**Background**

A national model-flying association runs a junior indoor and outdoor racing league. It buys its craft by yearly tender and lends them to clubs. It needs a ready-to-fly micro FPV racing quadcopter, which the pilot flies by live video. The clubs already own handsets, battery packs and chargers.

**Goals**

- 90 mm class, measured diagonally between motor axes.
- Full thrust at least three times the take-off weight, at 7.4 V.
- Six minutes of hover on one pack.
- A 12 N knock on the propeller protection, upward or inward, must not bring it into the blades or break the craft.
- Camera angle adjustable by the pilot from level to at least 25° up.
- Pack voltage shown in the pilot's picture.
- Marshals must tell nose from tail at a glance.
- Packs are changed without tools, and a broken propeller with one hand key and no soldering.

**Constraints**

- 3,000 craft a year.
- Take-off mass at most 120 g, and at most 150 mm across in plan either way, to fit the clubs' carrying trays.
- Existing packs: two-cell lithium polymer, 7.4 V, 450 mAh, 80C, 58 × 17 × 14 mm, 26 g, with an XT30 power plug and an XH balance plug.
- Receiver to suit the clubs' handsets: 2.4 GHz, 20 × 13 × 4.5 mm, 5 V, i-BUS, with one wire antenna.
- Video on 5.8 GHz at no more than 25 mW.
- Sports halls and dry grass, in air up to 45 °C.
- Price to the association: at most €110 without pack and handset. Tenders are ranked on price once the goals are met.

The maker is a small model-aircraft firm with moulding machines, lathes, mills, routers, a laser cutter, printers, presses and a board assembly line. Regular suppliers do castings, plating, anodising, springs, rubber and electrical parts.

## Design

**What the brief asks of the airframe**

The craft weighs about 109 g at take-off, pack included. That is 1.07 N, so each rotor lifts 0.27 N in a hover, and the thrust goal asks for 0.80 N from each. The harder load is the 12 N knock, eleven times the craft's weight, at the far edge of the propeller protection. It sizes the arms and the guards.

**Fitting four rotors round a camera**

A 90 mm diagonal can be a square with 63.6 mm sides or a wide X. I use 50.8 mm propellers; at 63.5 mm across they would all but touch in the square. The camera and video transmitter come as one bought unit, 14 mm square. In the square layout the blades reach to 6.4 mm from the centre line, and the camera needs 7 mm. So I set the axes 71 mm apart across the craft and 55 mm apart lengthwise. The blades then stay 10.1 mm from the centre line, and front and rear discs clear each other by 4.2 mm.

Full rings round the propellers don't fit: two rings of 32 mm outer radius need 64 mm, and there are 55. Each rotor gets a half ring on its outer side. The craft then measures 135 × 119 mm over the guards.

**Pack below, electronics in a cage**

The pack could ride on top or hang underneath. On top, its 26 g would sit 46 mm higher and raise the centre of mass by 11 mm (46 × 26 / 109). It would also cover the receiver's antenna. I hang it under the plate in a hook-and-loop strap, so it slides out without tools. The price is that the craft lands on its strapped pack, as it has no legs. A stone could pierce the cells and set them and dry grass alight, so a flat tray covers the pack's underside. It is 0.8 mm of the circuit boards' glass laminate, about three times as strong as phenolic, and is glued to the strap's underside, so the strap still grips the pack itself and the tray stays when the pack comes out. The strap's thickness keeps it 1 mm off the pack. It isn't proved yet: before release it must pass drops onto stones.

Above the plate, four 25 mm posts carry a top plate. Two boards stand between them on a 20 mm square of nylon screws, and the receiver sticks under the top plate. This leaves 8.1 mm between the upper board and the receiver, beside which the board's 6.25 mm tall plugs stand.

**An arm that takes 12 N at the tender's price**

A moulded nylon frame would be cheap at 3,000 a year, but moist nylon has roughly a seventh of a laminate's stiffness, and one broken arm or guard would scrap the frame. A flat plate with separate guards is better.

Carbon sheet is the strongest choice and the dearest. Phenolic laminate is the cheap one, so I check it first. The arm is 10 mm wide and 2.5 mm thick, and the rim's middle lies 56 mm beyond the arm's root. The stress is 12 × 56 / (10 × 2.5² / 6) = 65 MPa. The laminate breaks near 110 MPa, so the arm holds, and would fail at about 20 N. Tenders are ranked on price, so phenolic laminate it is, for both plates. They are drilled and routed from sheet, with 2 mm fillets in the bottom plate's hollow corners for the cutter.

**Guards that stop short of the blades**

The guards are injection moulded in PA6, which bends and recovers. At 12,000 a year one mould pays, so one shape must fit all four arms. It is symmetrical, and each mount is turned 2.5° toward the craft's side. That closes the gap between front and rear guards from 2 mm to 0.4 mm.

The rim's inner face is at 30 mm radius, 4.6 mm outside the blades. Three struts dip under the propeller and deepen from 2.4 mm at the rim to 4.8 mm at the foot. The foot is clamped between motor and arm by the motor's own screws: 2.5 mm of arm, 2.5 mm of foot and 2 mm of flange make an M2 × 7 screw end flush, below the windings.

The blades' tips run between 15.8 and 18.2 mm above the arm. The 4 mm rim alone ends at 16 mm and would keep off walls, not fingers, so a lip 1 mm thick carries it up to 18.5 mm.

Between the guards 31 mm would stay open at nose and tail, where a thin pole could reach the blades. Three polycarbonate bars from one mould close these gaps, with tapered pins pressed into the rims' ends. One runs straight across the tail. The two at the nose run back to the front posts, more than 40° off the camera's axis, so a wide lens sees them only at the picture's sides, and pass 1.4 mm from the blades. Under 12 N at its middle a nose bar bends 12 × 23.1³ / (48 × 2300 × 3.6) = 0.4 mm; how far the guard's end gives as well is to be tested. A knock from below is harder on it: the bar's ring can slide up the post until it jams, so the pin in the rim may bend or work loose. That must be tested too, as a loose bar could reach the blades. A sleeve on the post, filling the 5.3 mm between ring and top plate, would stop the slide; it isn't in the model yet.

**Rotors: thrust, torque and current**

I buy complete, balanced 1104 outrunners of 8,000 rpm/V; winding and balancing our own would not meet the price. They give 60 / (2π × 8000) = 1.19 mN·m per ampere, so 6.0 mN·m at the rated 5 A and 9.5 mN·m at the 8 A peak.

A five-blade propeller of 35 mm pitch should lift about 1 N at 36,500 rpm on 7.4 V and take 7.5 mN·m. Thrust follows speed squared, so a hover needs 19,000 rpm and 2.0 mN·m, well inside the rating. Full throttle is above it, and on a full pack it reaches the peak, so it is for bursts.

The rotor runs in two 1.5 × 4 × 2 mm ball bearings; a washer and clip under the lower one take the thrust. The propeller is centred on the 1.5 mm shaft and driven by two M2 screws, so one hex key changes it. It is moulded in polycarbonate, with 1.2 mm blades, in one mould for each hand. Yellow at the rear and purple at the front tell nose from tail.

**Tilting the camera by hand**

A fixed wedge would give one angle only, and a ratchet adds pieces. I hold the camera between two soft cheeks, squeezed by two M2 screws. The unit weighs 4.5 g and its lens ends 11 mm ahead of the pivot, so its weight turns it with less than 0.5 mN·m. The cheeks belong to a moulded TPU cradle whose sleeves, bored 3.2 mm, grip the 3.5 mm front posts. A rest on its floor stops the camera at level and at 30° up.

The posts are turned from 6061 aluminium and tapped M2 at both ends.

**Power and signals**

Four motors at 8 A draw 32 A; the pack gives 0.45 × 80 = 36 A. The lower board holds four 12 A channels. The upper one holds the processor, the gyro and the overlay chip that writes the pack voltage into the picture. A six-way harness joins them.

Three leads from each motor run along its arm under a tie. The power leads are tied to the bottom plate's tail, which takes any pull, and end in a free XT30 plug that both hands can grip. That plug is rated at 20 A, 40 A peak, another reason to keep full throttle short. There is no fuse; the plug cuts the power.

**Building and mending it**

Each guard drops onto its arm, the motor into the guard, and four screws go in from below. The stack screws, low spacers and open strap follow while the deck is bare. Then come the speed controller with its soldered leads, the flight controller, posts, camera in its cradle, the two nose bars, the top plate with the receiver, and the tail bar. Propellers go on after the motors' directions are tested. Last are the foam pad, the tray and the pack. Propellers, camera and top plate come off without soldering; a motor does not.

**Check against the brief**

- 90 mm class: met, 89.8 mm.
- Plan size: met, 135 × 119 mm against 150 mm.
- Mass: met, about 109 g against 120 g.
- Thrust: to be tested; 4 N would be 3.7 times the weight.
- Six-minute hover: to be tested, and doubtful. The pack holds 7.4 × 0.45 = 3.33 Wh, and an estimated 32 W uses about 3.2 Wh in six minutes, which leaves some 4%. At 112 g it would take it all, and flying a pack flat harms it. With the usual fifth kept back it hovers for only five minutes, so hover power must come down to about 27 W, by less weight or a more efficient motor and propeller. The tray, lips and bars make up about 4 g and must be fitted for the test; if it falls short, weight must come out elsewhere, not out of them.
- 12 N knock: the arm holds, at 65 MPa upward and, with the lip's top 19.75 mm above its middle, 23 MPa inward, against 110 MPa. The guard and the bars are to be tested; I estimate at least 0.5 mm left between guard and blades.
- Camera angle: met, 0 to 30°. The cheeks' grip in flight is to be tested.
- Voltage in the picture: met, by the overlay chip.
- Nose from tail: met, by propeller colour.
- Pack and propeller changes: met, by strap and hex key.
- Existing pack and the prescribed receiver: met; both fit and plug in.
- Video power: not shown. The unit's nominal 25 mW is the limit itself, so its maker must state the highest output, or a weaker unit must be chosen.
- Air at 45 °C: to be tested. In still air I expect the speed controller's chips at about their 125 °C limit, so they rely on the propellers' wash. The board needs a heat spreader or switches of lower resistance to get clear of that limit.
- Price: not costed; parts, moulds and labour must be added up against the €110 before we tender. Phenolic laminate, one guard for four arms, bought motors and a combined camera and transmitter serve it.

A weak spot I accept: an arm breaks at about 20 N on its guard, and carbon sheet of the same size would cure that at a higher price. Another risk stays among juniors: rims and bars guard the blades from the sides, but from above or below, only the handset's arm switch keeps fingers safe. That stays open: either guards above and below are drawn, or the association must say whether the switch is enough.

design.py (build123d, millimetres) builds the pieces and their assembly, and ends with product, the parts list, where each made piece names the folder of its shop programs. Its other words: bodies: what moves as one, the first standing still; joins: how the copies of a body hold; joints: a tree, each at 0 in the pose drawn; holds_by: the pair that keeps a setting, or hand, or load; stops: copies that meet at the end of a range; cables: drawn only; order: each copy with the way it comes from, and how far; show: about six seconds of the product at work; in_place: wound, tied or threaded where it sits; yearly: how many are made in a year; spec: the ratings, loads, sizes and flows of such a product; drives: what moves each axis; balances: it walks, flies, swims or balances. Part 1 of 2:

FILE: design.py
"""A 90 mm FPV racing quadcopter. The nose points to -y; the deck is the top face of the bottom plate."""

import math

from build123d import *


# Rotor layout: a wide X
MOTOR_X, MOTOR_Y = 35.5, 27.5
ARM_LENGTH = math.hypot(MOTOR_X, MOTOR_Y)
ARM_ANGLE = math.degrees(math.atan2(MOTOR_Y, MOTOR_X))
ARM_WAYS = (180 - ARM_ANGLE, 180 + ARM_ANGLE, ARM_ANGLE, -ARM_ANGLE)
ROTORS = ("rear right", "front right", "rear left", "front left")
ROTOR_ANGLES = (269, 243, 306, 98)
ROTOR_HANDS = (-1, 1, 1, -1)  # 1 turns anticlockwise from above
M2, M2_PITCH, M2_CLEAR = 2, 0.4, 2.2
DRAFT = 1

# Battery, strap and pad under the plate
BATTERY_W, BATTERY_L, BATTERY_H, BATTERY_Y = 17, 58, 14, 3
STRAP_W, STRAP_T = 10, 1
BALANCE_W, BALANCE_T, BALANCE_L, BALANCE_PITCH, BALANCE_Z = 9.8, 4.1, 7.75, 2.5, 8  # JST XHP-3, tucked under the strap
PAD_W, PAD_L, PAD_T, PAD_Y, FOAM_R = 16.5, 54, 3.2, 1, 2  # the pad covers the screw heads over the pack
TRAY_T, TRAY_R = 0.8, 2  # the tray keeps stones off the pack's underside

# Bottom plate
PLATE_T = 2.5
DECK = STRAP_T + TRAY_T + BATTERY_H + PAD_T + PLATE_T
ARM_W, MOTOR_PAD_D, WAIST_D, PLATE_FILLET = 10, 17, 38, 2
LUG_R, NOSE_NOTCH_W, NOSE_NOTCH_Y = 3, 7.2, -31.5
TAIL_W, TAIL_END, TAIL_R = 19, 28.5, 4
MOTOR_PCD, PILOT_HOLE_D, PEG_AT = 9, 4.5, 6  # 11-series motor mount: four M2 on a 9 mm circle; two more holes locate the guard
MOUNT_TWIST = 2.5  # each mount is turned toward the craft's side, where the guards meet
STACK_PITCH = 20  # 20 x 20 board mount
STRAP_SLOT_X, STRAP_SLOT_L, STRAP_SLOT_W = 9.2, 13, 2.2
TIE_SLOT_L, TIE_SLOT_W, TIE_BAR = 5, 2.2, 4  # the power leads are tied to the bar behind the slot
WINDOW_D, WINDOWS = 7, ((0, 0), (0, -13), (0, 13))

# Cage
POST_D, POST_L, POST_THREAD, POST_DRILLED, POST_CHAMFER = 3.5, 25, 5.5, 6.7, 0.2
FRONT_POST, REAR_POST = (6.6, -32.5), (6, 20)
KNURL_FROM, KNURL_TO = 0.5, 3.5
POSTS = [(side * x, y) for x, y in (FRONT_POST, REAR_POST) for side in (-1, 1)]
TOP_T, TOP_W, TOP_TAIL_Y, TOP_TAPER_Y = 1.5, 21, 16, -14
PRONG_R, FORK_W, FORK_Y, FORK_R = 2.5, 9.4, -17, 2.5
VENT_W = 1.8
CHEVRON_X, CHEVRON_Y, CHEVRON_PITCH, CHEVRON_L, CHEVRON_ANGLE = 3.3, -2.5, 8.5, 4.2, 50
TAIL_VENT, TAIL_VENT_ANGLE = (5.4, 13.7), 42
EDGE_VENT_X, EDGE_VENT_YS, EDGE_VENT_L = 8.1, (8.5, -12), 4
ANTENNA_HOLE, TAIL_HOLE, SMALL_HOLE_D = (0, 21), (2.9, 17.8), 1.6

# Guard
FOOT_D, FOOT_T = 17, 2.5
COLLAR_H, COLLAR_END, SEAT_PLAY = 2, -2.5, 0.1  # the collar ties the struts' roots together and centres the motor
KEY_L, PILOT_L, PILOT_BORE, GUARD_LEAD_IN = 1, 1.5, 2.4, 0.3  # a key clocks the motor; a pilot and a peg locate the guard on the arm
CLIP_RELIEF_D, CLIP_RELIEF_H = 3.8, 1.7
RIM_R, RIM_T, RIM_Z, RIM_H = 31, 2, 12, 4
LIP_T, LIP_H = 1.2, 2.5  # a thin lip on the rim covers the blades' height
EYE_D, EYE_HOLE_D, EYE_H = 4, 1.3, RIM_H + LIP_H
BAR_T, BAR_CAP, BAR_DROP, BAR_RING, BAR_PIN_L, BAR_TIGHT = 2, 1.2, 4.2, 1, 4.5, 0.04  # bars close the gaps at nose and tail
STRUT_W, STRUT_ANGLES, STRUT_BLEND, BOWL_FROM = 2.7, (-83, 0, 83), 0.6, 9.5
STRUT_TS = (4.8, 3.9, 2.4)  # depth at the foot, half way and at the rim: a knock of 12 N stops short of the blades

# 1104 motor, bought wound, bonded and balanced; heights count from the face that it stands on
MOTOR_D, MOTOR_H = 14, 11.5
FLANGE_T, NOTCH_W, NOTCH_AT = 2, 3.2, 4.8
STATOR_D, STATOR_H, STATOR_BORE, STATOR_Z = 11, 4, 5, 3.6
TUBE_D, TUBE_TOP, SHOULDER_D, TUBE_BORE = STATOR_BORE - 0.04, STATOR_Z + STATOR_H, 6, 3.3
TEETH, TOOTH_W, YOKE_D, SHOE_T, SLOT_MOUTH = 9, 1, 6.2, 0.5, 0.9
COIL_IN, COIL_OUT, COIL_W_IN, COIL_W_OUT, COIL_H = 3.2, 4.85, 2.1, 3, 5.7
SHAFT_D, BEARING_D, BEARING_W, INNER_RING_D = 1.5, 4, 2, 2.3  # 681X ZZ bearing
BALL_PCD, BALL_D, SEAT_D = 2.75, 0.8, BEARING_D - 0.01
POLES, AIR_GAP, MAGNET_H, MAGNET_ARC = 12, 0.15, 4.4, 26
RING_BORE, RING_Z, RING_TOP = 13, 3, 9.2
SPIGOT_D, SPIGOT_H, RECESS_D, RECESS_TOP = RING_BORE - 0.03, 1.4, 11.6, 9  # the ring slides on and is bonded
COMB_H, COMB_ARC = 1, 3.6  # teeth under the spigot space the magnets
CROWN_D, CROWN_H = 10.4, 1.2
BELL_VENTS, BELL_VENT_D, BELL_VENT_PCD = 6, 2, 9.4
CAP_BORE, CAP_SEAT_D, SEAT_CHAMFER = 2, 2.01, 0.1  # the cap is pressed down to the shaft's shoulder
SHAFT_BOTTOM, SHAFT_TOP, SHAFT_CHAMFER = -1.3, 15.5, 0.15
WASHER_D, WASHER_T = 2.3, 0.2
GROOVE_D, GROOVE_W, CLIP_D, CLIP_T = 1.2, 0.4, 3.1, 0.3  # DIN 6799 size 1.2
JOURNAL_D, END_FLOAT = SHAFT_D - 0.01, 0.1  # the rotor slides into its bearings by hand
GROOVE_Z = -WASHER_T - END_FLOAT - CLIP_T
LEAD_IN = 0.15
MOTOR_SCREW_L = PLATE_T + FOOT_T + FLANGE_T  # the tip ends flush with the flange, clear of the winding
MOTOR_KV, RATED_AMPS, PEAK_AMPS = 8000, 5, 8
TORQUE_PER_AMP = 60 / (2 * math.pi * MOTOR_KV)

# Propeller: T-mount, a 1.5 mm shaft between two M2 screws 5 mm apart
PROP_D, BLADES, HUB_D, HUB_H, HUB_BORE, PROP_SCREW_PITCH = 50.8, 5, 9, 5.5, 1.55, 5
BLADE_EDGE, BLADE_PITCH, LEADING_Z, BLADE_RISE = 0.25, 35, 3.3, 3  # the hub limits the rise across a blade at its root
GATE_X = 2.7  # the gate's scar lies on the hub's top, between the screw heads, so that the hub seats flat on the bell
# The blade's back: way along the chord, share of the thickness. It is fuller than a racing blade, as polycarbonate is moulded no thinner than 1 mm
AEROFOIL = ((0.06, 0.77), (0.16, 0.92), (0.4, 1), (0.8, 0.89), (0.92, 0.78))
# Blade sections: radius, width in plan, thickness. On 7.4 V it turns at 36,500 rpm, takes 7.5 mN m and lifts 1 N; on a full pack its pitch takes the motor to its peak current
BLADE_ROWS = ((3.6, 3.8, 1.3), (9, 6.2, 1.2), (14.5, 7.4, 1.2), (20, 7.4, 1.2), (25.6, 6.8, 1.2))

# Board stack
BOARD_T, BOARD_R, SPACER_D, LOW_SPACER, HIGH_SPACER = 1.2, 2, 4, 3, 6
ESC_W, ESC_L, EAR_FROM, EAR_TO, EAR_END = 33.6, 27, 1, 14, 17.2
PHASE_X, PHASE_YS, PHASE_HOLE_D = 15.3, (2, 6, 10), 1.1
POWER_PADS, POWER_HOLE_D = {"plus": (11.4, 15), "minus": (3.3, 15)}, 2.1
FC_W = 27
NUT_FLATS, NUT_H, STACK_SCREW_L = 4, 4, 18
ESC_Z = DECK + LOW_SPACER
FC_Z = ESC_Z + BOARD_T + HIGH_SPACER
STACK = [(sx * STACK_PITCH / 2, sy * STACK_PITCH / 2) for sx in (-1, 1) for sy in (-1, 1)]
SOCKET_T, SOCKET_DEPTH, SOCKET_BORE, PLUG_T, PLUG_GRIP, PLUG_TIGHT = 2.9, 4.25, 3, 1.9, 2, 0.04  # JST SH, 1 mm pitch
LINK_X, LINK_Y = -2.6, 8.5  # back of the harness socket on both boards
CAMERA_SOCKET, RADIO_SOCKET = (0, -11.2), (-11.2, 0)
USB_W, USB_H, USB_DEPTH, USB_AT = 7.5, 2.5, 5, (9.15, 0.8)  # micro USB B

# Camera: a 14 mm unit with an M2 thread in each side
CAMERA_W, CASE_T, PIVOT_Y, PIVOT_H, SIDE_THREAD = 14, 4, -25, 10, 2.6
BARREL_D, BARREL_END, LENS_D, LENS_END, GLASS_D = 8, 8, 9.2, 11, 6
FACE_T, CAMERA_LUG_W, CAMERA_LUG_H = 1, 3.4, 5
CAMERA_BOARD_T, CAMERA_BOARD_PITCH, CAMERA_HEADER_W, SHIELD_W, SHIELD_T = 0.9, 2.7, 6, 10, 1.3
TILT, TILT_MOST = 15, 30

# Camera cradle
CRADLE_T, CRADLE_W, CRADLE_REAR, CRADLE_BEND_Y, CRADLE_BAY_Y = 1.5, 26.6, -21, -24.5, -26.5
CHIN_W, CHIN_Y = 9, -36.5
BUMPER_T, BUMPER_H = 2, 7.5
SLEEVE_D, SLEEVE_H, SLEEVE_BORE = 5.2, 3.5, POST_D - 0.3
CHEEK_T, CHEEK_R = 2, 3.2  # the soft cheeks, squeezed by two screws, hold the tilt
REST_W, REST_T = 7, 1.8
REST_Y = PIVOT_Y - CASE_T / 2 * math.cos(math.radians(TILT_MOST)) - CAMERA_W / 2 * math.sin(math.radians(TILT_MOST))

# Receiver, power plug and ties
RADIO_W, RADIO_L, RADIO_H, RADIO_Y = 13, 20, 4.5, 5
TAPE_W, TAPE_L, TAPE_T = 11, 18, 1
XT30_W, XT30_H, XT30_L, XT30_PITCH, XT30_NOSE, XT30_GRIP = 10.2, 5.2, 13, 5, 5.5, 5  # XT30 plug
XT30_X, XT30_Y, XT30_Z = 4.5, 39.5, 17.2  # the mouth; the pair hangs on its leads behind the tail, with a finger's room above and below
TIE_W, TIE_T, ARM_TIE_AT = 2, 0.7, 30
MOTOR_LEAD_D, POWER_LEAD_D, SIGNAL_LEAD_D = 0.9, 1.7, 0.6

ON_FLOOR = (Align.CENTER, Align.CENTER, Align.MIN)


def corners_of(sketch, hollow):
    """The sharp corners of a sketch that point into it (hollow) or out of it."""
    face, found = sketch.faces()[0], []
    for vertex in face.outer_wire().vertices():
        inside = sum(face.is_inside(Vector(vertex) + Vector(0.1, 0).rotate(Axis.Z, a + 2)) for a in range(0, 360, 10))
        if inside > 19 if hollow else inside < 17:
            found.append(vertex)
    return found


def bottom_outline():
    with BuildSketch() as outline:
        Circle(WAIST_D / 2)
        for way in (ARM_ANGLE, -ARM_ANGLE):
            Rectangle(2 * ARM_LENGTH, ARM_W, rotation=way)
        with GridLocations(2 * MOTOR_X, 2 * MOTOR_Y, 2, 2):
            Circle(MOTOR_PAD_D / 2)
        with Locations((0, TAIL_END)):
            RectangleRounded(TAIL_W, TAIL_END, TAIL_R, align=(Align.CENTER, Align.MAX))
        Rectangle(2 * (FRONT_POST[0] + LUG_R), -FRONT_POST[1], align=(Align.CENTER, Align.MAX))
        with Locations(*POSTS[:2]):
            Circle(LUG_R)
        with Locations((0, FRONT_POST[1])):
            SlotCenterToCenter(2 * (NOSE_NOTCH_Y - FRONT_POST[1]), NOSE_NOTCH_W, rotation=90, mode=Mode.SUBTRACT)
        fillet(corners_of(outline.sketch, hollow=True), PLATE_FILLET)
    return outline.sketch


def arm(way, z=0.0):
    """The end of an arm: x points outward along it."""
    return Rot(0, 0, way) * Pos(ARM_LENGTH, 0, z)


def motor_side(way):
    """The signs of x and y in the quarter where an arm lies."""
    return math.copysign(1, math.cos(math.radians(way))), math.copysign(1, math.sin(math.radians(way)))


def mount(way, z=0.0):
    """The place of a motor and its guard."""
    return arm(way, z) * Rot(0, 0, -MOUNT_TWIST * math.prod(motor_side(way)))


MOTOR_HOLES = PolarLocations(MOTOR_PCD / 2, 4, 45).local_locations
STRAP_SLOTS = [Location((side * STRAP_SLOT_X, 0), 90) for side in (-1, 1)]
PEG = Pos(PEG_AT, 0)
TIE_SLOT = (0, TAIL_END - TIE_BAR - TIE_SLOT_W / 2)


def make_bottom_plate():
    outline = bottom_outline()
    with BuildPart() as plate:
        extrude(outline, PLATE_T)
        with BuildSketch():
            with Locations(*[mount(way) for way in ARM_WAYS]):
                Circle(PILOT_HOLE_D / 2)
                with Locations(*MOTOR_HOLES, PEG):
                    Circle(M2_CLEAR / 2)
            with Locations(*STACK, *POSTS):
                Circle(M2_CLEAR / 2)
            with Locations(*WINDOWS):
                Circle(WINDOW_D / 2)
            with Locations(*STRAP_SLOTS):
                SlotOverall(STRAP_SLOT_L, STRAP_SLOT_W)
            with Locations(TIE_SLOT):
                SlotOverall(TIE_SLOT_L, TIE_SLOT_W)
        extrude(amount=PLATE_T, mode=Mode.SUBTRACT)
    return plate.part


def top_outline():
    prong_x, prong_y = FRONT_POST
    with BuildSketch() as outline:
        with BuildLine():
            tail = CenterArc((0, TOP_TAIL_Y), TOP_W / 2, 90, -90)
            side = Line(tail @ 1, (TOP_W / 2, TOP_TAPER_Y))
            taper = TangentArc(side @ 1, (prong_x + PRONG_R, prong_y), tangent=(0, -1))
            prong = ThreePointArc(taper @ 1, (prong_x, prong_y - PRONG_R), (prong_x - PRONG_R, prong_y))
            inner = Line(prong @ 1, (FORK_W / 2, FORK_Y - FORK_R))
            root = RadiusArc(inner @ 1, (FORK_W / 2 - FORK_R, FORK_Y), -FORK_R)
            Line(root @ 1, (0, FORK_Y))
            mirror(about=Plane.YZ)
        make_face()
    return outline.sketch


# Each vent of the top plate: centre, length between the ends' centres, direction
TOP_VENTS = [((side * x, y), length, 90 - side * (90 - angle))
             for (x, y), length, angle in [*[((CHEVRON_X, CHEVRON_Y + k * CHEVRON_PITCH), CHEVRON_L, CHEVRON_ANGLE) for k in (1, 0, -1)],
                                           (TAIL_VENT, CHEVRON_L, TAIL_VENT_ANGLE), *[((EDGE_VENT_X, y), EDGE_VENT_L, 90) for y in EDGE_VENT_YS]]
             for side in (-1, 1)]
TOP_SMALL_HOLES = [ANTENNA_HOLE, TAIL_HOLE, (-TAIL_HOLE[0], TAIL_HOLE[1])]


def make_top_plate():
    outline = top_outline()
    with BuildPart() as plate:
        extrude(outline, TOP_T, dir=(0, 0, 1))
        with BuildSketch():
            for centre, length, angle in TOP_VENTS:
                with Locations(centre):
                    SlotCenterToCenter(length, VENT_W, rotation=angle)
            with Locations(*POSTS):
                Circle(M2_CLEAR / 2)
            with Locations(*TOP_SMALL_HOLES):
                Circle(SMALL_HOLE_D / 2)
        extrude(amount=TOP_T, mode=Mode.SUBTRACT)
    return plate.part


def make_post():
    with BuildPart() as post:
        Cylinder(POST_D / 2, POST_L, align=ON_FLOOR)
        chamfer(post.edges().filter_by(GeomType.CIRCLE), POST_CHAMFER)
        for end in (Plane.XY.offset(POST_L), Plane.XY.rotated((180, 0, 0))):
            with Locations(end):
                Hole(M2 / 2, POST_THREAD)
                Hole((M2 - M2_PITCH) / 2, POST_DRILLED)
    return post.part


def bowl(lift):
    """The arc that the struts follow from the foot up to the rim, in radius and height: their underside, or lift inside it."""
    run = RIM_R - EYE_D / 2 - 0.2 - BOWL_FROM
    radius = (run**2 + RIM_Z**2) / (2 * RIM_Z)
    sweep = math.asin(run / radius)
    return [(BOWL_FROM + (radius - lift) * math.sin(a), radius - (radius - lift) * math.cos(a)) for a in (0, sweep / 2, sweep)]


def make_guard():
    lean, c = math.tan(math.radians(DRAFT)), GUARD_LEAD_IN
    seat, top = (MOTOR_D + SEAT_PLAY) / 2, FOOT_T + COLLAR_H
    with BuildPart() as struts:
        with BuildSketch(Plane.XZ):
            with BuildLine():
                under, over = bowl(0), [bowl(thickness)[k] for k, thickness in enumerate(STRUT_TS)]
                ThreePointArc(*under)
                ThreePointArc(*over)
                Polyline(under[0], (seat, 0), (seat, top), over[0])
                Polyline(under[2], (RIM_R, RIM_Z), (RIM_R, RIM_Z + RIM_H - 0.8), over[2])
            make_face()
        extrude(amount=STRUT_W, both=True)
        with BuildSketch(Plane.YZ):
            Trapezoid(STRUT_W, RIM_Z + RIM_H, 90 - DRAFT, align=(Align.CENTER, Align.MIN))
        extrude(amount=RIM_R + RIM_T, mode=Mode.INTERSECT)
    with BuildPart() as pocket:  # for the motor's flange; it opens toward the hull, where the leads leave
        with BuildSketch(Plane.XZ):
            Polygon((0, FOOT_T), (seat, FOOT_T), (seat + COLLAR_H * lean, top - c), (seat + COLLAR_H * lean + c, top), (0, top), align=None)
        revolve(axis=Axis.Z)
        with BuildSketch(Plane.XY.offset(top)):
            with Locations((COLLAR_END, 0)):
                Rectangle(FOOT_D, 2 * FOOT_D, align=(Align.MAX, Align.CENTER))
        extrude(amount=-COLLAR_H, taper=DRAFT)
        with BuildSketch(Plane.XY.offset(FOOT_T)):
            with Locations((seat, 0)):
                Rectangle(2 * KEY_L, NOTCH_W - SEAT_PLAY)
        extrude(amount=COLLAR_H - 2 * c, taper=DRAFT, mode=Mode.SUBTRACT)
    with BuildPart() as guard:
        with BuildSketch(Plane.XZ.rotated((0, 0, -90))):
            with Locations((RIM_R, RIM_Z)):
                section = Trapezoid(RIM_T, RIM_H, 90 - DRAFT, align=(Align.CENTER, Align.MIN))
            fillet(section.vertices().group_by(Axis.Y)[-1], 0.6)
            with Locations((RIM_R, RIM_Z)):
                Trapezoid(LIP_T, EYE_H, 90 - DRAFT, align=(Align.CENTER, Align.MIN))
        revolve(axis=Axis.Z, revolution_arc=180)
        with Locations((0, RIM_R, RIM_Z), (0, -RIM_R, RIM_Z)):
            Cone(EYE_D / 2, EYE_D / 2 - EYE_H * lean, EYE_H, align=ON_FLOOR)
            Cone(EYE_HOLE_D / 2, EYE_HOLE_D / 2 + EYE_H * lean, EYE_H, align=ON_FLOOR, mode=Mode.SUBTRACT)
        Cone(FOOT_D / 2, FOOT_D / 2 - top * lean, top, align=ON_FLOOR)
        with Locations(*[Rot(0, 0, angle) for angle in STRUT_ANGLES]):
            add(struts.part)
        fillet(guard.edges().filter_by(GeomType.PARABOLA), STRUT_BLEND)  # where the struts' flanks meet foot and rim
        add(pocket.part, mode=Mode.SUBTRACT)
        for place, hole in ((Pos(), PILOT_HOLE_D), (PEG, M2_CLEAR)):
            with Locations(place * Rot(180, 0, 0)):
                Cone((hole - SEAT_PLAY) / 2, (hole - SEAT_PLAY) / 2 - PILOT_L * lean, PILOT_L, align=ON_FLOOR)
        chamfer(guard.edges().group_by(Axis.Z)[0], c)
        with Locations((0, 0, FOOT_T)):
            CounterBoreHole(PILOT_BORE / 2, CLIP_RELIEF_D / 2, CLIP_RELIEF_H)
        with Locations(*MOTOR_HOLES):
            Cylinder(M2_CLEAR / 2, FOOT_T, align=ON_FLOOR, mode=Mode.SUBTRACT)
    return guard.part


def make_gap_bar(length, to_post=False):
    """A strip at the blades' height from one rim's end to the next, or to a front post, with tapered pins for the rims' eyes."""
    lean, ends = math.tan(math.radians(DRAFT)), [(0, 0), (length, 0)]
    pin = (EYE_HOLE_D + BAR_TIGHT) / 2 + EYE_H * lean
    with BuildPart() as bar:
        with BuildSketch():
            with Locations((length / 2, 0)):
                Rectangle(length, BAR_T)
            with Locations(*ends):
                Circle(EYE_D / 2)
            if to_post:
                with Locations(ends[1]):
                    Circle(POST_D / 2 + BAR_RING)
                    Circle(POST_D / 2 + 0.05, mode=Mode.SUBTRACT)
        extrude(amount=BAR_CAP)
        with BuildSketch():
            with Locations((length / 2, 0)):
                Rectangle(length - EYE_D - 0.4, BAR_T)
        extrude(amount=-BAR_DROP, taper=DRAFT)
        with Locations(*ends[:1 if to_post else 2]):
            Cone(pin - BAR_PIN_L * lean, pin, BAR_PIN_L, align=(Align.CENTER, Align.CENTER, Align.MAX))
    return bar.part


def make_tail_bar():
    return make_gap_bar(2 * abs(EYES[0].X))


def make_nose_bar():
    return make_gap_bar(math.hypot(EYES[3].X - FRONT_POST[0], EYES[3].Y - FRONT_POST[1]), to_post=True)


def make_motor_base():
    seat, bore, c = SEAT_D / 2, TUBE_BORE / 2, LEAD_IN
    with BuildPart() as base:
        with BuildSketch(Plane.XZ):
            Polygon((seat + c, 0), (MOTOR_D / 2, 0), (MOTOR_D / 2, FLANGE_T), (SHOULDER_D / 2, FLANGE_T), (SHOULDER_D / 2, STATOR_Z),
                    (TUBE_D / 2, STATOR_Z), (TUBE_D / 2, TUBE_TOP - c), (TUBE_D / 2 - c, TUBE_TOP), (seat + c, TUBE_TOP), (seat, TUBE_TOP - c),
                    (seat, TUBE_TOP - BEARING_W), (bore, TUBE_TOP - BEARING_W), (bore, BEARING_W), (seat, BEARING_W), (seat, c), align=None)
        revolve(axis=Axis.Z)
        with BuildSketch():
            with PolarLocations(NOTCH_AT + MOTOR_D / 4, 4):
                SlotCenterToCenter(MOTOR_D / 2, NOTCH_W)
            with Locations(*MOTOR_HOLES):
                Circle(M2 / 2)
        extrude(amount=FLANGE_T, mode=Mode.SUBTRACT)
    return base.part


def make_stator_core():
    with BuildPart() as core:
        with BuildSketch():
            Circle(STATOR_D / 2)
            Circle(STATOR_D / 2 - SHOE_T, mode=Mode.SUBTRACT)
            with PolarLocations(STATOR_D / 2, TEETH, 180 / TEETH):
                Rectangle(2, SLOT_MOUTH, mode=Mode.SUBTRACT)
            Circle(YOKE_D / 2)
            with PolarLocations(YOKE_D / 2 - 0.3, TEETH):
                Rectangle((STATOR_D - YOKE_D) / 2, TOOTH_W, align=(Align.MIN, Align.CENTER))
            Circle(STATOR_BORE / 2, mode=Mode.SUBTRACT)
        extrude(amount=STATOR_H)
    return core.part


def make_winding():
    with BuildPart() as coil:
        for radius, width in ((COIL_IN, COIL_W_IN), (COIL_OUT, COIL_W_OUT)):
            with BuildSketch(Plane.YZ.offset(radius)):
                with Locations((0, STATOR_H / 2)):
                    RectangleRounded(width, COIL_H, 0.35 * width)
        loft()
        Box(STATOR_D, TOOTH_W, STATOR_H, align=(Align.MIN, Align.CENTER, Align.MIN), mode=Mode.SUBTRACT)
    with BuildPart() as winding:
        with PolarLocations(0, TEETH):
            add(coil.part)
        with BuildSketch(Plane.XY.offset(-0.5)):  # the wires that cross from coil to coil
            Circle(COIL_IN + 0.6)
            Circle(COIL_IN + 0.25, mode=Mode.SUBTRACT)
        extrude(amount=0.35)
    return winding.part


def make_ring(outside, bore, height):
    with BuildPart() as ring:
        Cylinder(outside / 2, height, align=ON_FLOOR)
        Cylinder(bore / 2, height, align=ON_FLOOR, mode=Mode.SUBTRACT)
    return ring.part


def make_bearing_inner():
    with BuildPart() as ring:
        add(make_ring(INNER_RING_D, SHAFT_D, BEARING_W))
        with Locations((0, 0, BEARING_W / 2)):
            Torus(BALL_PCD / 2, BALL_D / 2 + 0.01, mode=Mode.SUBTRACT)
    return ring.part


def make_bearing_outer():
    """With its shields, which lie below its faces, and its row of balls."""
    with BuildPart() as ring:
        add(make_ring(BEARING_D, INNER_RING_D + 0.1, BEARING_W))
        with Locations((0, 0, 0), (0, 0, BEARING_W)):
            Cylinder(TUBE_BORE / 2, 0.3, mode=Mode.SUBTRACT)
        with Locations((0, 0, BEARING_W / 2)):
            Torus(BALL_PCD / 2, BALL_D / 2)
    return ring.part


def make_bell_cap():
    spigot_z, c = RING_TOP - SPIGOT_H, SEAT_CHAMFER
    with BuildPart() as tooth:
        with BuildSketch(Plane.XZ.rotated((0, 0, (360 / POLES + MAGNET_ARC - COMB_ARC) / 2))):
            Polygon((RECESS_D / 2, spigot_z), (RECESS_D / 2, spigot_z - COMB_H), (SPIGOT_D / 2 - LEAD_IN, spigot_z - COMB_H), (SPIGOT_D / 2, spigot_z), align=None)
        revolve(axis=Axis.Z, revolution_arc=COMB_ARC)
    with BuildPart() as cap:
        with BuildSketch(Plane.XZ):
            Polygon((CAP_BORE / 2, RECESS_TOP + c), (CAP_BORE / 2 + c / 2, RECESS_TOP), (RECESS_D / 2, RECESS_TOP), (RECESS_D / 2, spigot_z), (SPIGOT_D / 2, spigot_z),
                    (SPIGOT_D / 2, RING_TOP), (MOTOR_D / 2, RING_TOP), (MOTOR_D / 2, MOTOR_H - CROWN_H), (CROWN_D / 2, MOTOR_H), (CAP_BORE / 2, MOTOR_H), align=None)
        revolve(axis=Axis.Z)
        with PolarLocations(0, POLES):
            add(tooth.part)
        with Locations((0, 0, MOTOR_H)):
            with PolarLocations(BELL_VENT_PCD / 2, BELL_VENTS):
                Hole(BELL_VENT_D / 2)
            with PolarLocations(PROP_SCREW_PITCH / 2, 2, 90):
                Hole(M2 / 2)
    return cap.part


def make_rotor_ring():
    with BuildPart() as ring:
        add(make_ring(MOTOR_D, RING_BORE, RING_TOP - RING_Z))
    return ring.part


def make_magnet():
    with BuildPart() as magnet:
        with BuildSketch(Plane.XZ):
            with Locations((STATOR_D / 2 + AIR_GAP, 0)):
                Rectangle((RING_BORE - STATOR_D) / 2 - AIR_GAP - 0.02, MAGNET_H, align=Align.MIN)
        revolve(axis=Axis.Z, revolution_arc=MAGNET_ARC)
    return magnet.part


def make_motor_shaft():
    r, pilot, c = JOURNAL_D / 2, SHAFT_D / 2, SHAFT_CHAMFER
    with BuildPart() as shaft:
        with BuildSketch(Plane.XZ):
            Polygon((0, SHAFT_BOTTOM), (r - c, SHAFT_BOTTOM), (r, SHAFT_BOTTOM + c), (r, GROOVE_Z), (GROOVE_D / 2, GROOVE_Z), (GROOVE_D / 2, GROOVE_Z + GROOVE_W),
                    (r, GROOVE_Z + GROOVE_W), (r, TUBE_TOP), (INNER_RING_D / 2, TUBE_TOP), (INNER_RING_D / 2, RECESS_TOP), (CAP_SEAT_D / 2, RECESS_TOP),
                    (CAP_SEAT_D / 2, MOTOR_H - SEAT_CHAMFER), (CAP_SEAT_D / 2 - SEAT_CHAMFER, MOTOR_H), (pilot, MOTOR_H),
                    (pilot, SHAFT_TOP - c), (pilot - c, SHAFT_TOP), (0, SHAFT_TOP), align=None)
        revolve(axis=Axis.Z)
    return shaft.part


def make_e_clip():
    with BuildPart() as clip:
        with BuildSketch():
            Circle(CLIP_D / 2)
            Circle(GROOVE_D / 2, mode=Mode.SUBTRACT)
            Polygon((0, -0.5), (0.5, -0.5), (CLIP_D / 2, -1), (CLIP_D / 2, 1), (0.5, 0.5), (0, 0.5), align=None, mode=Mode.SUBTRACT)
        extrude(amount=CLIP_T)
    return clip.part


def blade_edges(radius, width):
    """The heights of a blade's trailing and leading edge, on the helix of its pitch."""
    rise = min(width * BLADE_PITCH / (2 * math.pi * radius), BLADE_RISE)
    return LEADING_Z - rise, LEADING_Z


def blade_section(row, hand):
    """A flat-bottomed aerofoil; its leading edge lies on the +y side when hand is 1."""
    radius, width, thickness = row
    trailing, leading = blade_edges(radius, width)
    tail, nose = Vector(-hand * width / 2, trailing), Vector(hand * width / 2, leading)
    edge, slope = Vector(0, BLADE_EDGE), math.hypot(1, (leading - trailing) / width)
    back = [nose + (tail - nose) * along + Vector(0, share * thickness * slope) for along, share in AEROFOIL]
    with BuildSketch(Plane.YZ.offset(radius)) as section:
        with BuildLine():
            Polyline(tail + edge, tail, nose, nose + edge)
            Spline(nose + edge, *back, tail + edge)
        make_face()
    return section.sketch


def make_propeller(hand):
    sections = [blade_section(row, hand) for row in BLADE_ROWS]
    with BuildPart() as blade:
        loft(sections)
        Cylinder(PROP_D / 2, 2 * HUB_H, align=ON_FLOOR, mode=Mode.INTERSECT)
    with BuildPart() as propeller:
        Cone(HUB_D / 2, HUB_D / 2 - HUB_H * math.tan(math.radians(DRAFT)), HUB_H, align=ON_FLOOR)
        with PolarLocations(0, BLADES):
            add(blade.part)
        with Locations((0, 0, HUB_H)):
            Hole(HUB_BORE / 2)
            with PolarLocations(PROP_SCREW_PITCH / 2, 2, 90):
                Hole(M2_CLEAR / 2)
    return propeller.part


def make_propeller_cw():
    return make_propeller(-1)


def make_propeller_ccw():
    return make_propeller(1)


def esc_outline():
    with BuildSketch() as outline:
        RectangleRounded(ESC_W, ESC_L, BOARD_R)
        with Locations((EAR_FROM, 0)):
            RectangleRounded(EAR_TO - EAR_FROM, EAR_END, BOARD_R, align=Align.MIN)
        fillet(corners_of(outline.sketch, hollow=True), 0.5)
    return outline.sketch


def fc_outline():
    with BuildSketch() as outline:
        RectangleRounded(FC_W, FC_W, BOARD_R)
    return outline.sketch


PHASE_PADS = [[(sx * PHASE_X, sy * y) for y in PHASE_YS] for sx, sy in map(motor_side, ARM_WAYS)]


def make_speed_controller():
    outline = esc_outline()
    with BuildPart() as board:
        extrude(outline, BOARD_T)
        for spots, d in ((STACK, M2_CLEAR), (sum(PHASE_PADS, []), PHASE_HOLE_D), (POWER_PADS.values(), POWER_HOLE_D)):
            with Locations(*spots):
                Hole(d / 2)
    return board.part


def make_flight_controller():
    outline = fc_outline()
    with BuildPart() as board:
        extrude(outline, BOARD_T)
        with Locations(*STACK):
            Hole(M2_CLEAR / 2)
    return board.part


def plug_nose(ways, play):
    """The keyed section of a JST SH plug."""
    with BuildSketch() as nose:
        Rectangle(ways + 0.3 + play, PLUG_T + play)
        with Locations((0, -0.5)):
            Rectangle(ways + 0.9 + play, 0.5 + play)
    return nose.sketch


def make_socket(ways):
    mouth = Plane.XY.offset(SOCKET_DEPTH) * plug_nose(ways, 0)
    with BuildPart() as socket:
        Box(ways + 2, SOCKET_T, SOCKET_DEPTH, align=ON_FLOOR)
        extrude(mouth, -SOCKET_BORE, mode=Mode.SUBTRACT)
    return socket.part


def make_plug(ways):
    nose = Plane.XY.offset(SOCKET_DEPTH) * plug_nose(ways, PLUG_TIGHT)
    with BuildPart() as plug:
        extrude(nose, 0.1 - SOCKET_BORE)
        with Locations((0, 0, SOCKET_DEPTH)):
            Box(ways + 1, SOCKET_T - 0.1, PLUG_GRIP, align=ON_FLOOR)
    return plug.part


def make_usb_socket():
    with BuildPart() as socket:
        with BuildSketch(Plane.YZ) as shell:
            Rectangle(USB_W, USB_H, align=(Align.CENTER, Align.MIN))
            chamfer(shell.vertices().group_by(Axis.Y)[0], 0.8)
            fillet(shell.vertices().group_by(Axis.Y)[-1], 0.5)
        extrude(amount=USB_DEPTH)
        with BuildSketch(Plane.YZ.offset(USB_DEPTH)) as mouth:
            with Locations((0, USB_H / 2)):
                Rectangle(6.9, 1.85)
            chamfer(mouth.vertices().group_by(Axis.Y)[0], 0.7)
            with Locations((0, 1.6)):
                Rectangle(5, 0.6, mode=Mode.SUBTRACT)
        extrude(amount=-3.5, mode=Mode.SUBTRACT)
    return socket.part


def make_stack_nut():
    with BuildPart() as nut:
        with BuildSketch():
            RegularPolygon(NUT_FLATS / 2, 6, major_radius=False)
            Circle(M2 / 2, mode=Mode.SUBTRACT)
        extrude(amount=NUT_H)
    return nut.part


def make_camera_case():
    with BuildPart() as case:
        with BuildSketch(Plane.XZ.offset(CASE_T / 2)):
            RectangleRounded(CAMERA_W, CAMERA_W, 1)
        extrude(amount=-FACE_T)
        with GridLocations(CAMERA_W - CAMERA_LUG_W, 0, 2, 1):
            Box(CAMERA_LUG_W, CASE_T, CAMERA_LUG_H)
        for d, start, end in ((BARREL_D, CASE_T / 2, BARREL_END), (LENS_D, BARREL_END, LENS_END)):
            with BuildSketch(Plane.XZ.offset(start)):
                Circle(d / 2)
            extrude(amount=end - start)
        chamfer(case.faces().sort_by(Axis.Y)[0].edges(), 0.5)
        with Locations(Plane.XZ.offset(LENS_END)):
            Hole(GLASS_D / 2, 1)
        with Locations(Plane.YZ.offset(CAMERA_W / 2), Plane.ZY.offset(CAMERA_W / 2)):
            Hole(M2 / 2, SIDE_THREAD + 0.4)
    return case.part


def make_camera_lens():
    with BuildPart() as lens:
        with BuildSketch():
            with BuildLine():
                Polyline((0, -LENS_END), (0, 1 - LENS_END), (GLASS_D / 2, 1 - LENS_END), (GLASS_D / 2, 0.7 - LENS_END))
                TangentArc((0, -LENS_END), (GLASS_D / 2, 0.7 - LENS_END), tangent=(1, 0))
            make_face()
        revolve(axis=Axis.Y)
    return lens.part


def make_camera_boards():
    """The sensor's, the processor's and the transmitter's board on one header, with the transmitter's shield at the back."""
    front, behind = FACE_T - CASE_T / 2, (Align.CENTER, Align.MIN, Align.CENTER)
    with BuildPart() as boards:
        with Locations(*[(0, front + k * CAMERA_BOARD_PITCH, 0) for k in range(3)]):
            Box(CAMERA_W - 0.6, CAMERA_BOARD_T, CAMERA_W - 0.6, align=behind)
        with Locations((0, front, 0)):
            Box(CAMERA_HEADER_W, 2 * CAMERA_BOARD_PITCH, CAMERA_HEADER_W, align=behind)
        with Locations((0, front + 2 * CAMERA_BOARD_PITCH + CAMERA_BOARD_T, 0)):
            Box(SHIELD_W, SHIELD_T, SHIELD_W, align=behind)
        with GridLocations(CAMERA_W - CAMERA_LUG_W, 0, 2, 1):
            Box(CAMERA_LUG_W + 0.2, CASE_T + 2, CAMERA_LUG_H + 0.2, mode=Mode.SUBTRACT)
    return boards.part


def cradle_side(inset):
    """The outer edge of the cradle's +x half, from the rear to the post's sleeve."""
    x = CRADLE_W / 2 - inset
    with BuildLine() as side:
        straight = Line((x, CRADLE_REAR), (x, CRADLE_BEND_Y))
        TangentArc(straight @ 1, (FRONT_POST[0] + 1.6 - inset / 3, FRONT_POST[1] - 1.3 + inset), tangent=(0, -1))
    return side.line.edges()


def make_camera_cradle():
    outer, inner = cradle_side(0), cradle_side(BUMPER_T)
    lean, cheek_x = math.tan(math.radians(DRAFT)), CAMERA_W / 2
    with BuildPart() as cradle:
        with BuildSketch():  # floor, with the chin between the posts
            with BuildLine():
                add(outer)
                Polyline(outer[0] @ 0, (cheek_x + 0.5, CRADLE_REAR), (cheek_x + 0.5, CRADLE_BAY_Y), (0, CRADLE_BAY_Y), (0, CHIN_Y))
                chin = TangentArc((0, CHIN_Y), (CHIN_W / 2, FRONT_POST[1] - 1.3), tangent=(1, 0))
                Line(chin @ 1, outer[1] @ 1)
            make_face()
        extrude(amount=CRADLE_T, dir=(0, 0, 1))
        with BuildPart(mode=Mode.PRIVATE) as bumper:
            with BuildSketch():
                with BuildLine():
                    add([*outer, *inner])
                    Line(outer[0] @ 0, inner[0] @ 0)
                    Line(outer[1] @ 1, inner[1] @ 1)
                make_face()
            extrude(amount=BUMPER_H, dir=(0, 0, 1), taper=DRAFT)
            with BuildSketch(Plane.YZ):  # it falls toward the nose
                Polygon((CHIN_Y, SLEEVE_H - 1), (CRADLE_BAY_Y - 1, BUMPER_H), (CHIN_Y, BUMPER_H), align=None)
            extrude(amount=CRADLE_W, mode=Mode.SUBTRACT)
        add(bumper.part)
        with BuildPart(mode=Mode.PRIVATE) as cheek:
            with BuildSketch(Plane.YZ):
                with BuildLine():
                    top = CenterArc((PIVOT_Y, PIVOT_H), CHEEK_R, 0, 180)
                    Polyline(top @ 1, (PIVOT_Y - CHEEK_R - 0.6, 0), (CRADLE_REAR - 0.2, 0), top @ 0)
                make_face()
            extrude(amount=CRADLE_W / 2, dir=(1, 0, 0))
            with BuildSketch(Plane.XZ):
                with Locations((cheek_x + CHEEK_T / 2, 0)):
                    Trapezoid(CHEEK_T + PIVOT_H * lean, 2 * PIVOT_H, 90 - DRAFT / 2, align=(Align.CENTER, Align.MIN))
            extrude(amount=-CHIN_Y, mode=Mode.INTERSECT)
        add(cheek.part)
        with Locations(FRONT_POST):
            Cone(SLEEVE_D / 2, SLEEVE_D / 2 - SLEEVE_H * lean, SLEEVE_H, align=ON_FLOOR)
            Cylinder(SLEEVE_BORE / 2, 2 * SLEEVE_H, align=ON_FLOOR, mode=Mode.SUBTRACT)
        with Locations(Plane(origin=(cheek_x + CHEEK_T / 2, PIVOT_Y, PIVOT_H), z_dir=(1, 0, 0))):
            Cylinder(M2_CLEAR / 2, 2 * CHEEK_T, mode=Mode.SUBTRACT)
        mirror(about=Plane.YZ)
        with BuildSketch():  # the rest: its top stops the lens at level, its back stops the case at full tilt
            with Locations((0, REST_Y + 0.08)):
                Rectangle(REST_W, REST_T, align=(Align.CENTER, Align.MAX))
        extrude(amount=PIVOT_H - BARREL_D / 2, taper=DRAFT)
    return cradle.part


def make_block(width, length, height, edge):
    with BuildPart() as block:
        Box(width, length, height, align=ON_FLOOR)
        fillet(block.edges().filter_by(Axis.Y), edge)
    return block.part


def make_foam(width, length, thickness):
    with BuildPart() as foam:
        with BuildSketch():
            RectangleRounded(width, length, FOAM_R)
        extrude(amount=thickness)
    return foam.part


def make_battery_pad():
    return make_foam(PAD_W, PAD_L, PAD_T)


def make_receiver_tape():
    return make_foam(TAPE_W, TAPE_L, TAPE_T)


def make_battery_tray():
    with BuildPart() as tray:
        with BuildSketch():
            RectangleRounded(BATTERY_W, BATTERY_L, TRAY_R)
        extrude(amount=TRAY_T)
    return tray.part


def make_battery_strap():
    """Drawn tight round the pack and its balance plug, and through the plate's slots."""
    side, bulge = BATTERY_W / 2, -BATTERY_W / 2 - BALANCE_T
    inside = [(side, TRAY_T + STRAP_T), (side, DECK), (-side, DECK), (-side, DECK - PLATE_T - 0.5),
              (bulge, BALANCE_Z + BALANCE_W / 2), (bulge, BALANCE_Z - BALANCE_W / 2), (-side, TRAY_T + STRAP_T)]
    with BuildPart() as strap:
        with BuildSketch(Plane.XZ):
            Polygon(*inside, align=None)
            offset(amount=STRAP_T)
            Polygon(*inside, align=None, mode=Mode.SUBTRACT)
        extrude(amount=STRAP_W / 2, both=True)
    return strap.part


def make_balance_plug():
    with BuildPart() as plug:
        Box(BALANCE_T, BALANCE_L, BALANCE_W)
        with BuildSketch(Plane.XZ.offset(BALANCE_L / 2)):
            with GridLocations(0, BALANCE_PITCH, 1, 3):
                Rectangle(1, 1)
        extrude(amount=-BALANCE_L / 2, mode=Mode.SUBTRACT)
    return plug.part


def make_tie(width, height, lock):
    """A cable tie drawn tight round width x height, standing on z = 0."""
    with BuildPart() as tie:
        with BuildSketch(Plane.XZ):
            with Locations((0, height / 2)):
                RectangleRounded(width + 2 * TIE_T, height + 2 * TIE_T, TIE_T)
                Rectangle(width, height, mode=Mode.SUBTRACT)
            Rectangle(3.5, lock, align=(Align.CENTER, Align.MAX))
        extrude(amount=TIE_W / 2, both=True)
    return tie.part


def xt30_section(less):
    """The outline of an XT30 plug, keyed by two cut corners on the side of its minus pole."""
    with BuildSketch(Plane.YZ) as section:
        Rectangle(XT30_W - 2 * less, XT30_H - 2 * less)
        chamfer(section.vertices().group_by(Axis.X)[-1], 1.4 - less / 2)
    return section.sketch


def make_power_plug():
    body, mouth = xt30_section(0), xt30_section(0.6)
    with BuildPart() as plug:
        extrude(body, XT30_L, dir=(1, 0, 0))
        fillet(plug.faces().sort_by(Axis.X)[-1].edges(), 0.8)
        extrude(mouth, XT30_NOSE + 0.2, dir=(1, 0, 0), mode=Mode.SUBTRACT)
    return plug.part


def make_battery_plug():
    body, nose = xt30_section(0), xt30_section(0.6)
    with BuildPart() as plug:
        extrude(body, XT30_GRIP, dir=(-1, 0, 0))
        extrude(nose, XT30_NOSE, dir=(1, 0, 0))
    return plug.part


def make_screw(length, cap_head=False):
    """M2: ISO 4762 with a hexagon socket, or ISO 7045 with a cross recess."""
    with BuildPart() as screw:
        Cylinder(M2 / 2, length, align=(Align.CENTER, Align.CENTER, Align.MAX))
        chamfer(screw.edges().sort_by(Axis.Z)[0], 0.24)
        head_r, head_h = (1.9, 2) if cap_head else (2, 1.6)
        Cylinder(head_r, head_h, align=ON_FLOOR)
        fillet(screw.faces().sort_by(Axis.Z)[-1].edges(), 0.2 if cap_head else 0.9)
        with BuildSketch(Plane.XY.offset(head_h)):
            if cap_head:
                RegularPolygon(0.75, 6, major_radius=False)
            else:
                Rectangle(2, 0.5)
                Rectangle(0.5, 2)
        extrude(amount=-1, mode=Mode.SUBTRACT)
    return screw.part

# Places that the assembly and the cables share
SEAT = DECK + FOOT_T
TOP_Z = DECK + POST_L
RADIO_Z = TOP_Z - TAPE_T - RADIO_H
UNDER, FLIP = DECK - PLATE_T, Rot(180, 0, 0)
STATORS = [mount(way, SEAT) for way in ARM_WAYS]
SPINS = [Pos(place.position) * Rot(0, 0, angle) for place, angle in zip(STATORS, ROTOR_ANGLES)]
CAMERA = Pos(0, PIVOT_Y, DECK + PIVOT_H) * Rot(-TILT, 0, 0)
TRANSMITTER_Y = FACE_T - CASE_T / 2 + 2 * CAMERA_BOARD_PITCH + CAMERA_BOARD_T / 2
LINKS = [Pos(LINK_X, LINK_Y, z + BOARD_T + SOCKET_T / 2) * Rot(-90, 0, 0) for z in (ESC_Z, FC_Z)]
CAMERA_PORT = Pos(*CAMERA_SOCKET, FC_Z + BOARD_T)
RADIO_PORT = Pos(*RADIO_SOCKET, FC_Z + BOARD_T) * Rot(0, 0, -90)
XT30 = Pos(XT30_X, XT30_Y, XT30_Z) * Rot(0, 180, 0)
TIE_Y = TAIL_END - TIE_BAR / 2
BALANCE = Pos(-(BATTERY_W + BALANCE_T) / 2, 0, BALANCE_Z)
# The rims' ends at nose and tail, on top of their eyes
EYES = [(mount(way, DECK + RIM_Z + EYE_H) * Pos(0, math.prod(motor_side(way)) * RIM_R, 0)).position for way in ARM_WAYS]
NOSE_BARS = [Pos(eye) * Rot(0, 0, math.degrees(math.atan2(y - eye.Y, x - eye.X))) for eye, (x, y) in zip((EYES[1], EYES[3]), POSTS)]

if __name__ == "__main__":
    guard, post, base, core, winding = make_guard(), make_post(), make_motor_base(), make_stator_core(), make_winding()
    outer_ring, inner_ring = make_bearing_outer(), make_bearing_inner()
    cap, ring, magnet, shaft = make_bell_cap(), make_rotor_ring(), make_magnet(), make_motor_shaft()
    washer, clip = make_ring(WASHER_D, SHAFT_D + 0.04, WASHER_T), make_e_clip()
    cw, ccw = make_propeller_cw(), make_propeller_ccw()
    frame_screw, stack_screw, tilt_screw, prop_screw = make_screw(6), make_screw(STACK_SCREW_L), make_screw(4, cap_head=True), make_screw(8, cap_head=True)
    motor_screw = make_screw(MOTOR_SCREW_L)
    low_spacer, high_spacer, nut = make_ring(SPACER_D, M2, LOW_SPACER), make_ring(SPACER_D, M2_CLEAR, HIGH_SPACER), make_stack_nut()
    link_socket, link_plug = make_socket(6), make_plug(6)
    arm_tie = make_tie(ARM_W, PLATE_T + MOTOR_LEAD_D + 0.1, lock=3)
    bearing_heights = (0, TUBE_TOP - BEARING_W)
    nose_bar = make_nose_bar()
    assembly = Compound(children=[
        Location((0, 0, UNDER)) * make_bottom_plate(),  # Bottom plate-1
        Location((0, 0, TOP_Z)) * make_top_plate(),  # Top plate-1
        *[Location((x, y, DECK)) * post for x, y in POSTS],  # Post
        *[Pos(x, y, UNDER) * FLIP * frame_screw for x, y in POSTS],  # Post screw
        *[Location((x, y, TOP_Z + TOP_T)) * frame_screw for x, y in POSTS],  # Post screw
        *[mount(way, DECK) * guard for way in ARM_WAYS],  # Guard
        Pos(EYES[0]) * make_tail_bar(),  # Tail bar-1
        *[place * nose_bar for place in NOSE_BARS],  # Nose bar
        *[place * base for place in STATORS],  # Motor base
        *[place * Pos(0, 0, STATOR_Z) * core for place in STATORS],  # Stator core
        *[place * Pos(0, 0, STATOR_Z) * winding for place in STATORS],  # Stator winding
        *[place * Pos(0, 0, z) * outer_ring for place in STATORS for z in bearing_heights],  # Bearing outer ring
        *[place * Pos(0, 0, z) * inner_ring for place in SPINS for z in bearing_heights],  # Bearing inner ring
        *[place * cap for place in SPINS],  # Bell cap
        *[place * Pos(0, 0, RING_Z) * ring for place in SPINS],  # Rotor ring
        *[place * Location((0, 0, RING_TOP - SPIGOT_H - MAGNET_H), 360 / POLES * k) * magnet for place in SPINS for k in range(POLES)],  # Rotor magnet
        *[place * shaft for place in SPINS],  # Motor shaft
        *[place * Pos(0, 0, -WASHER_T) * washer for place in SPINS],  # Thrust washer
        *[place * Pos(0, 0, GROOVE_Z + 0.02) * clip for place in SPINS],  # E-clip
        *[mount(way, UNDER) * hole * FLIP * motor_screw for way in ARM_WAYS for hole in MOTOR_HOLES],  # Motor screw
        SPINS[0] * Pos(0, 0, MOTOR_H) * cw,  # Rear propeller CW-1
        SPINS[1] * Pos(0, 0, MOTOR_H) * ccw,  # Front propeller CCW-1
        SPINS[2] * Pos(0, 0, MOTOR_H) * ccw,  # Rear propeller CCW-1
        SPINS[3] * Pos(0, 0, MOTOR_H) * cw,  # Front propeller CW-1
        *[place * Pos(0, side * PROP_SCREW_PITCH / 2, MOTOR_H + HUB_H) * prop_screw for place in SPINS for side in (-1, 1)],  # Propeller screw
        *[Pos(x, y, UNDER) * FLIP * stack_screw for x, y in STACK],  # Stack screw
        *[Location((x, y, DECK)) * low_spacer for x, y in STACK],  # Low spacer
        Location((0, 0, ESC_Z)) * make_speed_controller(),  # Speed controller-1
        *[Location((x, y, ESC_Z + BOARD_T)) * high_spacer for x, y in STACK],  # High spacer
        Location((0, 0, FC_Z)) * make_flight_controller(),  # Flight controller-1
        *[Location((x, y, FC_Z + BOARD_T)) * nut for x, y in STACK],  # Stack nut
        *[place * link_socket for place in LINKS],  # Harness socket
        *[place * link_plug for place in LINKS],  # Harness plug
        CAMERA_PORT * make_socket(4),  # Camera socket-1
        CAMERA_PORT * make_plug(4),  # Camera plug-1
        RADIO_PORT * make_socket(3),  # Receiver socket-1
        RADIO_PORT * make_plug(3),  # Receiver plug-1
        Location((*USB_AT, FC_Z + BOARD_T)) * make_usb_socket(),  # USB socket-1
        Location((0, 0, DECK)) * make_camera_cradle(),  # Camera cradle-1
        CAMERA * make_camera_case(),  # Camera case-1
        CAMERA * make_camera_lens(),  # Camera lens-1
        CAMERA * make_camera_boards(),  # Camera boards-1
        *[CAMERA * Rot(0, side * 90, 0) * Pos(0, 0, CAMERA_W / 2 + CHEEK_T) * tilt_screw for side in (-1, 1)],  # Tilt screw
        Location((0, RADIO_Y, RADIO_Z)) * make_block(RADIO_W, RADIO_L, RADIO_H, 1),  # Receiver-1
        Location((0, RADIO_Y, TOP_Z - TAPE_T)) * make_receiver_tape(),  # Receiver tape-1
        Location((0, PAD_Y, UNDER - PAD_T)) * make_battery_pad(),  # Battery pad-1
        Location((0, BATTERY_Y, 0)) * make_battery_tray(),  # Battery tray-1
        Location((0, BATTERY_Y, STRAP_T + TRAY_T)) * make_block(BATTERY_W, BATTERY_L, BATTERY_H, 2),  # Battery-1
        BALANCE * make_balance_plug(),  # Balance plug-1
        Location() * make_battery_strap(),  # Battery strap-1
        XT30 * make_power_plug(),  # Power plug-1
        XT30 * make_battery_plug(),  # Battery plug-1
        Location((0, TIE_Y, DECK + POWER_LEAD_D), 90) * FLIP * make_tie(TIE_BAR, PLATE_T + POWER_LEAD_D, lock=3),  # Plug tie-1
        *[Rot(0, 0, way) * Location((ARM_TIE_AT, 0, UNDER), 90) * arm_tie for way in ARM_WAYS],  # Arm tie
    ])


def wire(d, finish, *points):
    """A lead through (place, direction) pairs on the frame, or (place, direction, body)."""
    return {"d": d, "finish": finish, "through": [[body[0] if body else "frame", [round(v, 2) for v in at], [round(v, 3) for v in way]] for at, way, *body in points]}


def spot(place, *at):
    return (place * Pos(*at)).position


def heading(place, *way):
    return spot(place, *way) - place.position


def motor_leads():
    """Three leads from each winding: out through a notch of the base, along the arm under its tie, and up onto the pads."""
    leads, r, tie = [], MOTOR_LEAD_D / 2, ARM_TIE_AT - ARM_LENGTH
    for way, stator, pads in zip(ARM_WAYS, STATORS, PHASE_PADS):
        sx, sy = motor_side(way)
        on_arm = arm(way, DECK + r + 0.05)
        inward = heading(on_arm, -1, 0, 0)
        for lane, (x, y) in zip((-1, 0, 1), pads):
            across = lane * sx * sy * (MOTOR_LEAD_D + 0.05)
            leads.append(wire(MOTOR_LEAD_D, "black plastic",
                              (spot(stator, -4.4, across, STATOR_Z - 0.9), heading(stator, -1, 0, -0.8)),
                              (spot(stator, -FOOT_D / 2, across, r + 0.15), heading(stator, -1, 0, -0.5)),
                              (spot(on_arm, tie + 1.2, across, 0), inward),
                              (spot(on_arm, tie - 1.2, across, 0), inward),
                              ((x + sx * (3.6 - 0.5 * lane), y + sy * (3.4 - 0.6 * lane), ESC_Z + 0.9), (-sx * 0.45, -sy, 0.45)),
                              ((x, y, ESC_Z + BOARD_T + r), (-sx, -sy * 0.4, -0.1))))
    return leads


def power_leads():
    """The pigtail loops from the speed controller to its tie on the tail, which takes any pull, and on to the free plug; the pack's leads meet it there."""
    pad_z, tie_z, west, east = ESC_Z + BOARD_T + POWER_LEAD_D / 2, DECK + POWER_LEAD_D / 2, (-1, 0, 0), (1, 0, 0)
    plus_y, minus_y = XT30_Y - XT30_PITCH / 2, XT30_Y + XT30_PITCH / 2
    craft, pack, side, end = XT30_X - XT30_L, XT30_X + XT30_GRIP, BATTERY_W / 2, BATTERY_Y + BATTERY_L / 2
    red_tie, black_tie = ([((x, TIE_Y + lane * POWER_LEAD_D / 2, tie_z), west) for x in (TIE_W, -TIE_W)] for lane in (1, -1))
    return [wire(POWER_LEAD_D, "red plastic", ((*POWER_PADS["plus"], pad_z), (1, 0.6, 0)), ((17.7, 24.5, pad_z - 1.3), (0, 1, -0.2)), ((12, 30, tie_z + 1.3), (-1, 0, -0.2)),
                 *red_tie, ((craft + 0.5, TIE_Y + 0.9, tie_z), (-1, 0.05, 0)), ((craft - 5.4, 32.4, 20), (0, 1, -0.6)), ((craft, plus_y, XT30_Z), east)),
            wire(POWER_LEAD_D, "black plastic", ((*POWER_PADS["minus"], pad_z), (1, -0.1, 0.3)), ((12.6, 20.3, pad_z - 0.4), (0.1, 1, -0.5)), ((7, TIE_Y - 0.8, tie_z + 0.5), (-1, 0, -0.25)),
                 *black_tie, ((craft - 2.5, TIE_Y - 0.6, tie_z), (-1, 0.2, 0)), ((craft - 8, 34.5, 19.8), (0, 1, -0.35)), ((craft, minus_y, XT30_Z), east)),
            wire(POWER_LEAD_D, "red plastic", ((pack, plus_y, XT30_Z), east), ((pack + 5.5, 33.7, 12.8), (0, -0.6, -0.8)), ((side, end - 3.5, 7.5), (-1, -0.2, -0.2))),
            wire(POWER_LEAD_D, "black plastic", ((pack, minus_y, XT30_Z), east), ((pack + 5.5, 39, 12.5), (0, -0.6, -0.8)), ((side, end - 1.5, 4), (-1, -0.3, -0.2)))]


def balance_leads():
    """From the pack's two poles and the tap between its cells, along its side to the balance plug."""
    leads, side, pack = [], -BATTERY_W / 2, BATTERY_Y + BATTERY_L / 2
    for k, colour in zip((-1, 0, 1), ("black", "white", "red")):
        end = spot(BALANCE, 0, BALANCE_L / 2, k * BALANCE_PITCH)
        z = BALANCE_Z + 1.5 + k * (MOTOR_LEAD_D + 0.1)
        leads.append(wire(MOTOR_LEAD_D, f"{colour} plastic", ((side + 1.5, pack, z), (-1, 0.7, 0)), ((side - 4.5, pack - 3, z), (0, -1, 0)), (end, (0, -1, 0))))
    return leads


def signal_leads():
    leads, end, up = [], SOCKET_DEPTH + PLUG_GRIP, (0, 0, 1)
    for k, colour in enumerate(("red", "black", "white", "white", "white", "white")):
        low, high = (spot(place, 2.5 - k, 0, end) for place in LINKS)
        leads.append(wire(SIGNAL_LEAD_D, f"{colour} plastic", (low, (0, 1, 0)), ((low + high) / 2 + Vector(0, 3.4, 0), up), (high, (0, -1, 0))))
    for k, colour in enumerate(("red", "black", "yellow", "white")):
        start = spot(CAMERA_PORT, 1.5 - k, 0, end)
        leads.append(wire(SIGNAL_LEAD_D, f"{colour} plastic", (start, up), (start + Vector(0, -3.4, 3.8), (0, -1, 0)),
                          (spot(CAMERA, 1.5 - k, TRANSMITTER_Y, CAMERA_W / 2 - 0.3), heading(CAMERA, 0, 0, -1), "camera")))
    for k, colour in enumerate(("red", "black", "white")):
        start, face = spot(RADIO_PORT, 1 - k, 0, end), Vector(k - 3, RADIO_Y - RADIO_L / 2, RADIO_Z + RADIO_H / 2 + 0.8 * (k - 1))
        leads.append(wire(SIGNAL_LEAD_D, f"{colour} plastic", (start, up), ((-8.5, face.Y, face.Z), (0.2, -1, 0)),
                          ((face.X / 2 - 4.25, face.Y - 3.5, face.Z), (1, 0, 0)), (face, (0, 1, 0))))
    return leads


def antennas():
    x, y = ANTENNA_HOLE
    return [wire(0.9, "white plastic", ((x, RADIO_Y + RADIO_L / 2, RADIO_Z + 1), (0, 1, 0)), ((x, y, TOP_Z - 0.5), (0, 0, 1)), ((x, y, TOP_Z + TOP_T + 0.5), (0, 0, 1)),
                 ((-1.4, 23.5, TOP_Z + 19), (-0.03, 0.35, 1)), ((-0.2, 30.5, TOP_Z + 30), (0.2, 0.8, 1))),
            wire(1, "black plastic", (spot(CAMERA, 4.2, TRANSMITTER_Y, CAMERA_W / 2 - 0.3), heading(CAMERA, 0, 0, 1), "camera"),
                 ((7.6, -11, TOP_Z - 3), (0.1, 1, 0)), ((8.4, 8, TOP_Z - 3), (0, 1, 0)))]


def copies(name, first, count=1):
    return [f"{name}-{k}" for k in range(first, first + count)]


def of_motor(name, n, count=1):
    """The copies of a piece in motor n (1 to 4), which has count of them."""
    return copies(name, (n - 1) * count + 1, count)


def put(names, way=None, travel=None):
    return {"put": names if isinstance(names, list) else [names], **({"from": list(way), "travel": travel} if way else {})}


UP, DOWN = (0, 0, 1), (0, 0, -1)
MOTORS = (1, 2, 3, 4)
PROPELLERS = ("Rear propeller CW-1", "Front propeller CCW-1", "Rear propeller CCW-1", "Front propeller CW-1")
